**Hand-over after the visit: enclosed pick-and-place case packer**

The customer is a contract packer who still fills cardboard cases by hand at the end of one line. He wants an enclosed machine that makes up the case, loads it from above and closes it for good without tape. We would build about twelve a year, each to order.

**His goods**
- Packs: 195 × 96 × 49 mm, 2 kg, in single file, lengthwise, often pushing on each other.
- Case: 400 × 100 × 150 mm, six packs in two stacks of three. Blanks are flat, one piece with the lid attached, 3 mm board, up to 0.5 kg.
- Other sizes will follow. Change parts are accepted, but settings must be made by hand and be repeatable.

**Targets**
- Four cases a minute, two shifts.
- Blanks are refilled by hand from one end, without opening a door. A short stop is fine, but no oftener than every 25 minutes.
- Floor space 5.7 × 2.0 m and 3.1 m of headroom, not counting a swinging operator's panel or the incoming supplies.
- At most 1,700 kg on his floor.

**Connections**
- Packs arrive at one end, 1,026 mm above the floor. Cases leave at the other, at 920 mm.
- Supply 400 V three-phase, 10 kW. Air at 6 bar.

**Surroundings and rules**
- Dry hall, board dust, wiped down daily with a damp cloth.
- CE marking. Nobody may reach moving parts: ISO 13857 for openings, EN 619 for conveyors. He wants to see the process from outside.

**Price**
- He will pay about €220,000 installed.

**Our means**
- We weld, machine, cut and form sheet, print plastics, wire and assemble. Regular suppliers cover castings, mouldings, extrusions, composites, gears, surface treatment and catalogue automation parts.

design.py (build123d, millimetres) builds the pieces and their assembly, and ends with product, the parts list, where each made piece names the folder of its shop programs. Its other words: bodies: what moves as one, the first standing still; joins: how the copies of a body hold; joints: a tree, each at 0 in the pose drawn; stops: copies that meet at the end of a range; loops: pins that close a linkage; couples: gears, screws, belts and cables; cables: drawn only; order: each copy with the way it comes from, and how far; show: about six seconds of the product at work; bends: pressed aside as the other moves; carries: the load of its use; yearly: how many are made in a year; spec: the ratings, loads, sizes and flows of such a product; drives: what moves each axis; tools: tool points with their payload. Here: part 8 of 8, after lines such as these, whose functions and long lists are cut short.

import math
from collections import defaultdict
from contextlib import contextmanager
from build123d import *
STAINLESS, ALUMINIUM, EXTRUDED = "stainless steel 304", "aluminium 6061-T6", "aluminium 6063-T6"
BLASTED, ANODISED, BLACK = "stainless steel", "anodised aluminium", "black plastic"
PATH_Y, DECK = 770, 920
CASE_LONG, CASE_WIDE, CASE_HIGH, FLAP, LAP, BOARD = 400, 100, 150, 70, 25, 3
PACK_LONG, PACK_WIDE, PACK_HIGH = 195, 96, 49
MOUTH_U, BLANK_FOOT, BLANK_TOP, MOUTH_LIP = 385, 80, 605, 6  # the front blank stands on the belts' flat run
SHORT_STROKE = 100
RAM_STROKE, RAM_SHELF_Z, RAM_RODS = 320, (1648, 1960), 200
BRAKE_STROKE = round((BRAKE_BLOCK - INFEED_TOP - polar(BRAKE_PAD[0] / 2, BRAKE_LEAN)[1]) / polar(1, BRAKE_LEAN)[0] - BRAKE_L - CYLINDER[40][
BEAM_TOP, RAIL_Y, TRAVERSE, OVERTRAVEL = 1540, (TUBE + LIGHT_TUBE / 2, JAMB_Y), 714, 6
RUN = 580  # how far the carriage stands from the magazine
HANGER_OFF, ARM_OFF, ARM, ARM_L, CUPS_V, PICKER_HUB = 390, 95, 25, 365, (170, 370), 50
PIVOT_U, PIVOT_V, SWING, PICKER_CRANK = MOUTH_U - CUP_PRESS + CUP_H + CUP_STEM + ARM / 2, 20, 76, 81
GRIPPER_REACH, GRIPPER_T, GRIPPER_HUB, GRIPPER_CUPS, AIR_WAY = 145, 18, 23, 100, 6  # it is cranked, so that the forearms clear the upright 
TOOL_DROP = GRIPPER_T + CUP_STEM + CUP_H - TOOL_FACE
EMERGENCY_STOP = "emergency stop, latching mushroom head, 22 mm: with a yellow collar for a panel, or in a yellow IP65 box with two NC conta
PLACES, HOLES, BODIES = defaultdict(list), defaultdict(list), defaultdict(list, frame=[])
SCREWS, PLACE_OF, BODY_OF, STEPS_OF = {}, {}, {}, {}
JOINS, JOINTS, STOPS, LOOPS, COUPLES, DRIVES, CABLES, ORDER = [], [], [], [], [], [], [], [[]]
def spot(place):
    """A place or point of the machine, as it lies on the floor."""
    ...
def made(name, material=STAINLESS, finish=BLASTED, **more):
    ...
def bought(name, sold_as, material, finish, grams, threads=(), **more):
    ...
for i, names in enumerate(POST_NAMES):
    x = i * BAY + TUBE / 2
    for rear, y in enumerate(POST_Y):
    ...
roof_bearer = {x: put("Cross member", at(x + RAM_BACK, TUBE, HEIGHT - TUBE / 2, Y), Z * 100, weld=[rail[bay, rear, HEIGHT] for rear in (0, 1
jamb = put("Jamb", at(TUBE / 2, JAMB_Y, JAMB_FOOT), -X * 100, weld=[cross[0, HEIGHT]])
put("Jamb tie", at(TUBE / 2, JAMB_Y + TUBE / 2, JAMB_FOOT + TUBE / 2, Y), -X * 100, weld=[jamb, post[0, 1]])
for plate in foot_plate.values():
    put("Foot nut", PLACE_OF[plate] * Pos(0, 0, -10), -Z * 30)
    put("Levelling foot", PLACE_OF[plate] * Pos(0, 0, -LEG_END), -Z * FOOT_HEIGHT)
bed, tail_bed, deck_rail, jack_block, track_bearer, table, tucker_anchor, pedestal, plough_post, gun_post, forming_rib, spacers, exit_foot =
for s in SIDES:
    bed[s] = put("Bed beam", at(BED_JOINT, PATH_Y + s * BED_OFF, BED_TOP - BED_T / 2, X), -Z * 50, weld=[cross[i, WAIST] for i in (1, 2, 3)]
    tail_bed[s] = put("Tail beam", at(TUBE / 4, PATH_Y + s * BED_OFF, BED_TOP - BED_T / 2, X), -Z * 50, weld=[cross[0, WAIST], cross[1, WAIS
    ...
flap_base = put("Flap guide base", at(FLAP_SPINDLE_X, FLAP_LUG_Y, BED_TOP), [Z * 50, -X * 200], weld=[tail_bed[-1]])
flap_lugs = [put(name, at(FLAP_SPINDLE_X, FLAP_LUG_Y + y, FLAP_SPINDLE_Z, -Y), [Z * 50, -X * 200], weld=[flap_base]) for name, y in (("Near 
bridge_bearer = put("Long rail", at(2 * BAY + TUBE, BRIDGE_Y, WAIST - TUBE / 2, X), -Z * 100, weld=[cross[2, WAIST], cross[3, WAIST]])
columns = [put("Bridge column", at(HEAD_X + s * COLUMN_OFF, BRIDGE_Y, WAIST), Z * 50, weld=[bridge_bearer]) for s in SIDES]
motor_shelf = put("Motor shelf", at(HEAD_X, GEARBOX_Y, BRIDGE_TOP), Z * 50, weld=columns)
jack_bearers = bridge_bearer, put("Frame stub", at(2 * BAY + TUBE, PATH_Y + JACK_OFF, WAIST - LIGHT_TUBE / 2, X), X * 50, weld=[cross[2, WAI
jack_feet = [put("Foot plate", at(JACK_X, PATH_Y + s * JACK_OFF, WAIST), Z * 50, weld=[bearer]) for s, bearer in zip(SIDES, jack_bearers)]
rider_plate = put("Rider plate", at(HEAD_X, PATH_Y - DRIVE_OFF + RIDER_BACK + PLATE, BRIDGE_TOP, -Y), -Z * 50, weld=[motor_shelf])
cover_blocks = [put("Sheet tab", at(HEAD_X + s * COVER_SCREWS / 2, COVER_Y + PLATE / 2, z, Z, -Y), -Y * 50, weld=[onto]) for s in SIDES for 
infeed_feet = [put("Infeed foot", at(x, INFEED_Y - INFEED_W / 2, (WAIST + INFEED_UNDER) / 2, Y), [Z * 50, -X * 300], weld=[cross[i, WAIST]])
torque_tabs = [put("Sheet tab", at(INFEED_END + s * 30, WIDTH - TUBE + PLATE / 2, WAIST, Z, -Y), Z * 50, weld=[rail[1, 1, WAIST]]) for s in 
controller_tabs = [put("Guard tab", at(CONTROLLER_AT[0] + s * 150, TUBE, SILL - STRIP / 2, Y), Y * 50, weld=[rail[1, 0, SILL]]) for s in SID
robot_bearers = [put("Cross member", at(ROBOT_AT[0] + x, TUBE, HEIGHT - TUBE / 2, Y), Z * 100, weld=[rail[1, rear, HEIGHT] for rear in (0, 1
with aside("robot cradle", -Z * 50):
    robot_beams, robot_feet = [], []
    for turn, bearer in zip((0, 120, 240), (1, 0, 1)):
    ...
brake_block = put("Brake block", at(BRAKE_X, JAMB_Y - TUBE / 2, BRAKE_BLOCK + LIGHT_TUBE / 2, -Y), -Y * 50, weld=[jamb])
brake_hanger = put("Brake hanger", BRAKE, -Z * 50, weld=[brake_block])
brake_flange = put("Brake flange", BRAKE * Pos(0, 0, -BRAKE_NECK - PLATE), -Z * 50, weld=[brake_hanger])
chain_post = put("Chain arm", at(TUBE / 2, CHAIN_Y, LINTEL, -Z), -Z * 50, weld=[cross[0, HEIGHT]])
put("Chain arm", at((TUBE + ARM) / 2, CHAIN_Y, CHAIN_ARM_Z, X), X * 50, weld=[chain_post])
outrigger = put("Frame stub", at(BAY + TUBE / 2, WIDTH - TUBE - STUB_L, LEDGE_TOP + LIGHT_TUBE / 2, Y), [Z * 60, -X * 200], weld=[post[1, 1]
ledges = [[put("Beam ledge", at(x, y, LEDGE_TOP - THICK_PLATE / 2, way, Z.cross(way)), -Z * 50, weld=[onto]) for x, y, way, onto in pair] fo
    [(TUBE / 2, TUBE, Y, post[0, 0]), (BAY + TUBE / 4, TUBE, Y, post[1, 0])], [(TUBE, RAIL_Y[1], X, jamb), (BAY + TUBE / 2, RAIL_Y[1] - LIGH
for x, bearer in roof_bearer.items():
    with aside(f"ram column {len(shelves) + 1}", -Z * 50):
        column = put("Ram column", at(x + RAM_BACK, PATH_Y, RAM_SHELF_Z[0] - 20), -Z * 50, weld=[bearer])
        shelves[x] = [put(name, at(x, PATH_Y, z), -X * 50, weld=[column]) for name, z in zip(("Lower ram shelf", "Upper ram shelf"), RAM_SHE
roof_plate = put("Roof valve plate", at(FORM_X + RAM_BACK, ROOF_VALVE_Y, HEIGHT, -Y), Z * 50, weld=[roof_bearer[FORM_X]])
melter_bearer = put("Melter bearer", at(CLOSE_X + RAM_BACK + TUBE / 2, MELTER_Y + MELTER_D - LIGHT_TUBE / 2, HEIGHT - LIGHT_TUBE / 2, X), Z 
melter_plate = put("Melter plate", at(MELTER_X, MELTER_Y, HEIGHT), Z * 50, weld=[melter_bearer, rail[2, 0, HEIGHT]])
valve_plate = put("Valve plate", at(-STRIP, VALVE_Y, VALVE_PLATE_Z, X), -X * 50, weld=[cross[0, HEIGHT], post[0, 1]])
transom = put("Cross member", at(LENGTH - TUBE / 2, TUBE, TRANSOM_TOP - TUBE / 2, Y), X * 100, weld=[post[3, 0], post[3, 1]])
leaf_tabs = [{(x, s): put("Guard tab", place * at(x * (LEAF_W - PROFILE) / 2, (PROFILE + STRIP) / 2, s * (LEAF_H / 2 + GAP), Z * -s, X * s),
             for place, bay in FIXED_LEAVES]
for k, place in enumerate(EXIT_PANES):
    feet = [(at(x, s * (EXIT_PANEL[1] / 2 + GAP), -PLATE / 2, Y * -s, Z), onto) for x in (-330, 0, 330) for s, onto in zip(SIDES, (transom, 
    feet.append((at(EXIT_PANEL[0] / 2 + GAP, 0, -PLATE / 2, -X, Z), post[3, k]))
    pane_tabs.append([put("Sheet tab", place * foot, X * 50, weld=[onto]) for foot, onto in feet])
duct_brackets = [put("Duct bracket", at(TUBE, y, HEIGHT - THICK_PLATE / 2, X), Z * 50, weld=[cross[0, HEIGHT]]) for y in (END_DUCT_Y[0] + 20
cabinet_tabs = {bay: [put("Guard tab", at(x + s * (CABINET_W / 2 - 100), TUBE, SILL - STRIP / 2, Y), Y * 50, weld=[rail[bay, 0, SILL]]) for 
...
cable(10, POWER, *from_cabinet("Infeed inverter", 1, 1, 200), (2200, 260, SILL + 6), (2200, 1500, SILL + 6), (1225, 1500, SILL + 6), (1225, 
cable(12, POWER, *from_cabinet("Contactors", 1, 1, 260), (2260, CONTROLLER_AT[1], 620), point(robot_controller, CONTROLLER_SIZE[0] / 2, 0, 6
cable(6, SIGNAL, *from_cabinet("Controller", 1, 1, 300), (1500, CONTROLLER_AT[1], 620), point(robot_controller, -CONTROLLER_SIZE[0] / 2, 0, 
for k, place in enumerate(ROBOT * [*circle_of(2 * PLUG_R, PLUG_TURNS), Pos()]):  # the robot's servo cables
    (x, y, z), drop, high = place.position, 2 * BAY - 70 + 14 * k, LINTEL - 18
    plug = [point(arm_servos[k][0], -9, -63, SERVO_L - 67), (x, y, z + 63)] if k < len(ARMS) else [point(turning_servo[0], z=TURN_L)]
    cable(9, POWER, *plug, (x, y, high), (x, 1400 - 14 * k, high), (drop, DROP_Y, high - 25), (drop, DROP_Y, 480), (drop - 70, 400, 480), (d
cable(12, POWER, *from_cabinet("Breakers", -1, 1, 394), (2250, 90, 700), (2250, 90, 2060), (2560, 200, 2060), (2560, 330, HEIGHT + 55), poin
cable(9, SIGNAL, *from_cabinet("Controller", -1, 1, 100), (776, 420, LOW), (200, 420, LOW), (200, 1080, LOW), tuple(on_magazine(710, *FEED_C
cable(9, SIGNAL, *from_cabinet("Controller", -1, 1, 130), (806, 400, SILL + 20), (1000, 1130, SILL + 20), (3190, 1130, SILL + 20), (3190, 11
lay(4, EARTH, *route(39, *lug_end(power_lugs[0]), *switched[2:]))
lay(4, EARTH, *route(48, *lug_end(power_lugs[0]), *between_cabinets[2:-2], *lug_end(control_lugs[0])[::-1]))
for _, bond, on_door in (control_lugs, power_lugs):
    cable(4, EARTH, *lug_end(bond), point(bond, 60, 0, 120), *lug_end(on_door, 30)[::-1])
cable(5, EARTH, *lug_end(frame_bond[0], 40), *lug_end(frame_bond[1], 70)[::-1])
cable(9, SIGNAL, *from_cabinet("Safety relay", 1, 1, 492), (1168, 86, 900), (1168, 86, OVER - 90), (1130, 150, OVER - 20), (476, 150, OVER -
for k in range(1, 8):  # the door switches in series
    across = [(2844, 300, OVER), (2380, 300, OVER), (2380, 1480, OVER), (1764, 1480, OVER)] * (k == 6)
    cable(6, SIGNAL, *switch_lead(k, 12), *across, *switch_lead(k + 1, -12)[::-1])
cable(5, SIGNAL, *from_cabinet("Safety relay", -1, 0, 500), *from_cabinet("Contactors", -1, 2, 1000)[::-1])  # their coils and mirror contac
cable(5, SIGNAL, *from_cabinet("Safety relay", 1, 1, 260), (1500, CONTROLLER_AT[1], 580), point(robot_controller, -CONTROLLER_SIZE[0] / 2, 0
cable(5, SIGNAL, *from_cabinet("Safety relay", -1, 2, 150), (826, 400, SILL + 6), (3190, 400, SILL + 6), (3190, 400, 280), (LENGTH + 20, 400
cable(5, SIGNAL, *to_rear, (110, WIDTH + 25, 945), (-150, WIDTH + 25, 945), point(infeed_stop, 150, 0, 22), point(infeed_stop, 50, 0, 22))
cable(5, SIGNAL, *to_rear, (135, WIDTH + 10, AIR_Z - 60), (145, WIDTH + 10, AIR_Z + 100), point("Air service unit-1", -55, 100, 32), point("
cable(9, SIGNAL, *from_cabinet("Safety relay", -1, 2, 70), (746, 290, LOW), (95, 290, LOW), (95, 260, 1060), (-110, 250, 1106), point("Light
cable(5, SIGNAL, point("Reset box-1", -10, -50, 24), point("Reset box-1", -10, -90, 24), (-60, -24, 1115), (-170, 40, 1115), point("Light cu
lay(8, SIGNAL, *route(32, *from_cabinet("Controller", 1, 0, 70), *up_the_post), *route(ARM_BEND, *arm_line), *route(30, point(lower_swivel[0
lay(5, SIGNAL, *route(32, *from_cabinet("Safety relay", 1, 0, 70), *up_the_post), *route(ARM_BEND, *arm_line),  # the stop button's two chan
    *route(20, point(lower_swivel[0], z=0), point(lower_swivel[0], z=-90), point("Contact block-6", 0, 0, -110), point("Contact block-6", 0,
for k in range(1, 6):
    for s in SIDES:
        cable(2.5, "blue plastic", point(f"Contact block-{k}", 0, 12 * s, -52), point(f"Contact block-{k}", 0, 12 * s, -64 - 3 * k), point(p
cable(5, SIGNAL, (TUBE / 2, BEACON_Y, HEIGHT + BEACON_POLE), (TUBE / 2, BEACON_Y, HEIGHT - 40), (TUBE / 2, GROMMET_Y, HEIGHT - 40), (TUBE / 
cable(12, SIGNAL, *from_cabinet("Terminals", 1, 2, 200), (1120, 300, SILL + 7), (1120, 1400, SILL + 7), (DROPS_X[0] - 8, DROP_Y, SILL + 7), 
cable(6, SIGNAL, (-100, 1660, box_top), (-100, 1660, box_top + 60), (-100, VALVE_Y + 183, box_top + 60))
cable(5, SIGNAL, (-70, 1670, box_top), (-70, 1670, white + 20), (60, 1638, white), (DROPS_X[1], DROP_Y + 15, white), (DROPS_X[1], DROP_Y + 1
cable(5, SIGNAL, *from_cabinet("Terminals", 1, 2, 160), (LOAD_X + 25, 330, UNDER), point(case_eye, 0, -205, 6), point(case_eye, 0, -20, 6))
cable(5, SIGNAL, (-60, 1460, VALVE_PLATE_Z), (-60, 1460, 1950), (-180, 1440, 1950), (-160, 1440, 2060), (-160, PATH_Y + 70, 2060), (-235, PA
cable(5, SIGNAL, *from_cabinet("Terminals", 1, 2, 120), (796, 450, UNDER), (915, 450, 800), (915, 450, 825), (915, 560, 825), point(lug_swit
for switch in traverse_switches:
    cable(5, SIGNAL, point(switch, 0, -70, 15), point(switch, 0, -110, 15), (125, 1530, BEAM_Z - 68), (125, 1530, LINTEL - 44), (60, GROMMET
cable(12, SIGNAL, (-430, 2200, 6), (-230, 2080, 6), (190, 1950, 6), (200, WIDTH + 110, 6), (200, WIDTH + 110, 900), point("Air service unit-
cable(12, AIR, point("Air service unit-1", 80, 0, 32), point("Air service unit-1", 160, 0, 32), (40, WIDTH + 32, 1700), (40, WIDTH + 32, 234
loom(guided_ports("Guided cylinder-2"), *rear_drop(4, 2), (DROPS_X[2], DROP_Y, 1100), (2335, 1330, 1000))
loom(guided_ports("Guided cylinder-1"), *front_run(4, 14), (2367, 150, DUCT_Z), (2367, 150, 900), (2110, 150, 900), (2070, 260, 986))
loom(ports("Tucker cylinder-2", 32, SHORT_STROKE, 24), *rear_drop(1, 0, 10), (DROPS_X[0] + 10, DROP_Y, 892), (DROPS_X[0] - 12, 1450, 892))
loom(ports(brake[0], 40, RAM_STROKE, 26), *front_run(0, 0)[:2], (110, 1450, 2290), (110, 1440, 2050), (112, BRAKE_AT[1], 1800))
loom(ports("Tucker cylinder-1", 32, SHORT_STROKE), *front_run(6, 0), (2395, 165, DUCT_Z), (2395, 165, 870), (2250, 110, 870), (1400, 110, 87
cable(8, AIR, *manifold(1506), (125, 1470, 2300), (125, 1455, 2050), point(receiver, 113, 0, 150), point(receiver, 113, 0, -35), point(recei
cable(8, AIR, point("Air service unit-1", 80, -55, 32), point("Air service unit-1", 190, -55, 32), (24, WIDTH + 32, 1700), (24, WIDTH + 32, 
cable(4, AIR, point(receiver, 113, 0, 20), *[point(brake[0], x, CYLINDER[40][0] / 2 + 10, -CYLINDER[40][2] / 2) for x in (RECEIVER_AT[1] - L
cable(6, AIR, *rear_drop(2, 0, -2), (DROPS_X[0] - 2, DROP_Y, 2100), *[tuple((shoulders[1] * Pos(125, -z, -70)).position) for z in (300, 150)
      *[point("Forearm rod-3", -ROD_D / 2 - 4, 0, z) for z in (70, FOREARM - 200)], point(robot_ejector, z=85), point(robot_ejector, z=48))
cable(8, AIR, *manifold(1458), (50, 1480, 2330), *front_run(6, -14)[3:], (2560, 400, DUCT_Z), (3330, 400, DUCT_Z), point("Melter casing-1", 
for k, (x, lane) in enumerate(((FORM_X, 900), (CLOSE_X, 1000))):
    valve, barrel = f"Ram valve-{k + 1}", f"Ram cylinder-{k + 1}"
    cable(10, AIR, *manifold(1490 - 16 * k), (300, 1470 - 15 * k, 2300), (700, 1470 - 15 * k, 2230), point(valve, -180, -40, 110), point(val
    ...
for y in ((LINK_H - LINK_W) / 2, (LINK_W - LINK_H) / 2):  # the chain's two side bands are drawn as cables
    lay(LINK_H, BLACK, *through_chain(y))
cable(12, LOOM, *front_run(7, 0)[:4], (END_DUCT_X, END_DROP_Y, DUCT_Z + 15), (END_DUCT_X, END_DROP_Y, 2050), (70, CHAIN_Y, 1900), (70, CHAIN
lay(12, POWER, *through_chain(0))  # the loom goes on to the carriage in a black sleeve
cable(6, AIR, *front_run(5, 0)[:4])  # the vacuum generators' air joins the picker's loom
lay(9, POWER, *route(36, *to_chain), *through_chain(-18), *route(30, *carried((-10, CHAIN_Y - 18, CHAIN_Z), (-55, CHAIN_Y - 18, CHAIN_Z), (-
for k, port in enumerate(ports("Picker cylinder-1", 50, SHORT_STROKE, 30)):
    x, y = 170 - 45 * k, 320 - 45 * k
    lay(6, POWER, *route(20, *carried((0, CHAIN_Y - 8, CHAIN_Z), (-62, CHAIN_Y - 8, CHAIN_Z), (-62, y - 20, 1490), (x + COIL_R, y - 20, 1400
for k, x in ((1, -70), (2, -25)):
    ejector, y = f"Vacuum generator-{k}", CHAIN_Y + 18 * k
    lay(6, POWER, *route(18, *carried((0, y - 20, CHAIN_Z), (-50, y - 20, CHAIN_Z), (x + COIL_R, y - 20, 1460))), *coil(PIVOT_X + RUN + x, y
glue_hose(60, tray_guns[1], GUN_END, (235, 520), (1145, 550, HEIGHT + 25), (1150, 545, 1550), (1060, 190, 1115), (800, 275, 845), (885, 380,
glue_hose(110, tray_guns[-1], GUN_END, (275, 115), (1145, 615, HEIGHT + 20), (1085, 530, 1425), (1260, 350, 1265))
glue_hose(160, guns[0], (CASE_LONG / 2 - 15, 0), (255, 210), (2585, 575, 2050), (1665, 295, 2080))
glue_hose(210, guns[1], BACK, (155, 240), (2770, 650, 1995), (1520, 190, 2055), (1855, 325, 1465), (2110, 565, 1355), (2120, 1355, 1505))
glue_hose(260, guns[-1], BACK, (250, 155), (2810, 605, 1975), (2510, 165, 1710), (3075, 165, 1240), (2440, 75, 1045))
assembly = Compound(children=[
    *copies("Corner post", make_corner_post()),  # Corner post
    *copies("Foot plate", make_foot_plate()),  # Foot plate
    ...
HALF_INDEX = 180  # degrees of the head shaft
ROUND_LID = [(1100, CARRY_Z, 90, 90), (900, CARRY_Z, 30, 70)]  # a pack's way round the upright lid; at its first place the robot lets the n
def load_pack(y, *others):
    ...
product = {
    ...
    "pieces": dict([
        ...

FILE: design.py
        made("Door rail", EXTRUDED, ANODISED),
        made("Hinge stile", EXTRUDED, ANODISED),
        made("Left handle stile", EXTRUDED, ANODISED),
        bought("Bow handle", "polyamide bow handle, 140 between screws", "PA6-GF30", BLACK, 80),
        bought("Door magnet", "coded actuator for a magnetic safety switch", "PBT", "red plastic", 30),
        bought("Hinge frame leaf", "polyamide hinge 68 x 48 with stainless pin, 170 degrees", "PA6-GF30", BLACK, 35),
        bought("Hinge door leaf", "polyamide hinge 68 x 48 with stainless pin, 170 degrees", "PA6-GF30", BLACK, 20),
        made("Right handle stile", EXTRUDED, ANODISED),
        bought("Pane washer", "large washer 6.4 x 18, ISO 7093", "stainless steel A2", BLASTED, 3),
        made("Rear sheet"),
        made("Exit pane", "PC", "clear"),
        made("Exit sheet"),
        made("Jamb pane", "PC", "clear"),
        made("Fixed stile", EXTRUDED, ANODISED),
        made("Exit skirt"),
        made("Tunnel pan"),
        made("Tunnel hood"),
        bought("Isolator", "enclosed load-break main switch, four poles, 400 V 25 A, IP65, handle for padlocks", "PC", "yellow plastic", 480),
        bought("Isolator handle", "enclosed load-break main switch, four poles, 400 V 25 A, IP65, handle for padlocks", "PA6", "red plastic", 40),
        bought("Stop box", EMERGENCY_STOP, "PC", "yellow plastic", 170),
    ]) | SCREWS,

    "bodies": BODIES, "joins": JOINS, "joints": JOINTS, "stops": STOPS, "loops": LOOPS, "couples": COUPLES, "drives": DRIVES,
    "bends": SEALS,  # on its hinge side, a door's foam wipes over the land
    "tools": [
        {"on": cups[1], "at": spot(on_picker(MOUTH_U, PATH_Y, sum(CUPS_V) / 2)), "payload_kg": 0.5},  # a blank
        {"on": robot_cups[0], "at": spot(WRIST * Pos(GRIPPER_REACH, 0, -TOOL_DROP)), "payload_kg": 2},  # a pack
    ],
    "carries": [{"on": [deck_rail[-1], deck_rail[1]], "newtons": 450}, {"on": [slider_bed], "newtons": 400}],
    "spec": {"grams": 1300000, "volts": 400, "watts": 10000},
    # Supply rails
    #   400 V three-phase, 20 A: mains cable 5 x 2.5 mm2, Isolator (outside, at the exit end), Breakers; on 10 A through the Contactors to the drives,
    #     on 13 A to the melter (3.6 kW, 5 x 1.5 mm2), and on 10 A at 230 V to the Power supply and both Filter fans (1 mm2). Each 400 V and 230 V cable has an earth core.
    #     Installed: melter 3.6 kW, five hoses 1.3, five guns 1.2, three motors 1.3, robot 2.0, 24 V supply 0.5; 9.9 kW in all.
    #     The melter heats its tank in turn with the hoses and guns, so at most 7.4 kW runs at once, before the motors' losses.
    #   24 V, 20 A: Power supply, fed by the link cable, which also carries the drives' fieldbus. The motor modules take theirs through the Safety relay.
    #   Air, 6 bar: Air service unit (outside, on the rear corner post), Valve bank, Ram valves, melter pump. 0.5 bar: its second regulator, to the pack brake's valve.
    # Motors
    #   Main gearmotor (2 A, 4 A peak), its brake and encoder: Conveyor inverter, 13 mm hybrid cable, 1.5 mm2.
    #   Traverse motor (1.2 A, 4 A peak), its brake and encoder: Robot controller's fifth driver, hybrid cable, 1 mm2.
    #   Three Arm servos (1.5 A, 5 A peak) and the Turning servo (0.6 A, 2 A peak), their brakes and encoders: Robot controller, four hybrid cables, 0.75 mm2.
    #     It takes 4 A from the Contactors on a 12 mm cable, 1.5 mm2, and its orders from the Controller on the 6 mm fieldbus cable.
    #   Infeed gearmotor (1.2 A): Infeed inverter, 10 mm cable.
    #   Feed gearmotor (24 V, 2.5 A peak) and Exit gearmotor (24 V, 8 A peak): Controller's motor modules, 9 mm cables, 1.5 mm2.
    # Sensors and valves
    #   Valve bank (16 coils at most), Ram valves (4) and Beacon: its 24 outputs. It hangs on the 12 mm fieldbus cable to the Controller.
    # Stops
    #   Three emergency stops (pendant, infeed, exit), each on a four-core cable of its own; eight Door switches; Light curtain and Reset box: Safety relay, two channels each.
    #   Its contacts drop both Contactors, the Robot controller's two safe torque off inputs, the motor modules' 24 V and the air dump valve, by wires that pass through no controller.
    #   The curtain is taught the shadows of belt plates, side guides and top finger after each format change, and trips if one of them moves or grows.
    "cables": CABLES,
    "order": ORDER[0],
    "show": [
        *load_pack(PATH_Y + CASE_LONG / 4, {"traverse": -200, "top press": RAM_STROKE / 2, "pack brake": BRAKE_STROKE - PACK_HIGH}, {"traverse": -280}, {"traverse": -360},
                   {"traverse": -435, "top press": 215}, {"traverse": -510, "top press": 270, "infeed": 80}, {"traverse": -RUN, "top press": RAM_STROKE, "infeed": 170, "blank feed": 8}, {"infeed": 250}),
        *load_pack(PATH_Y - CASE_LONG / 4, {"traverse": -480, "near press": SHORT_STROKE, "far press": SHORT_STROKE}, {"traverse": -440, "picker": 12}, {"traverse": -400, "picker": 24},
                   {"traverse": -360, "picker": 36}, {"traverse": -320, "picker": 48, "infeed": 330}, {"traverse": -280, "picker": 60, "infeed": 420}, {"picker": 68, "infeed": 500}, {"picker": SWING}),
        {"move": {**cups_at(*ROUND_LID[0]), "traverse": TRAVERSE - RUN, "near press": 0, "far press": 0, "pack brake": 0}, "seconds": 0.7},
        {"move": {"traverse": -280, "top press": RAM_STROKE / 2}, "seconds": 0.7},
        {"move": {"picker": 0, "plunger": RAM_STROKE, "top press": 0}, "seconds": 0.85},
        {"move": {"traverse": 0, "plunger": 0}, "seconds": 0.8},
        {"move": {"conveyor": 126, "take-away": 1000}, "seconds": 0.42, "steady": True},
        {"move": {"conveyor": HALF_INDEX, "take-away": 1425, "near tucker": 90, "far tucker": 90}, "seconds": 0.18, "steady": True},  # they overtake the trailing flaps
        {"move": {"conveyor": -HALF_INDEX}, "seconds": 0.01},
        {"move": {"conveyor": -135, "take-away": 1700}, "seconds": 0.15, "steady": True},  # they dwell until the ploughs have those flaps
        {"move": {"conveyor": 0, "take-away": 2600, "near tucker": 0, "far tucker": 0}, "seconds": 0.45, "steady": True},
        {"move": dict.fromkeys([*ARMS, "robot turn"], 0), "seconds": 0.2},
    ],
}
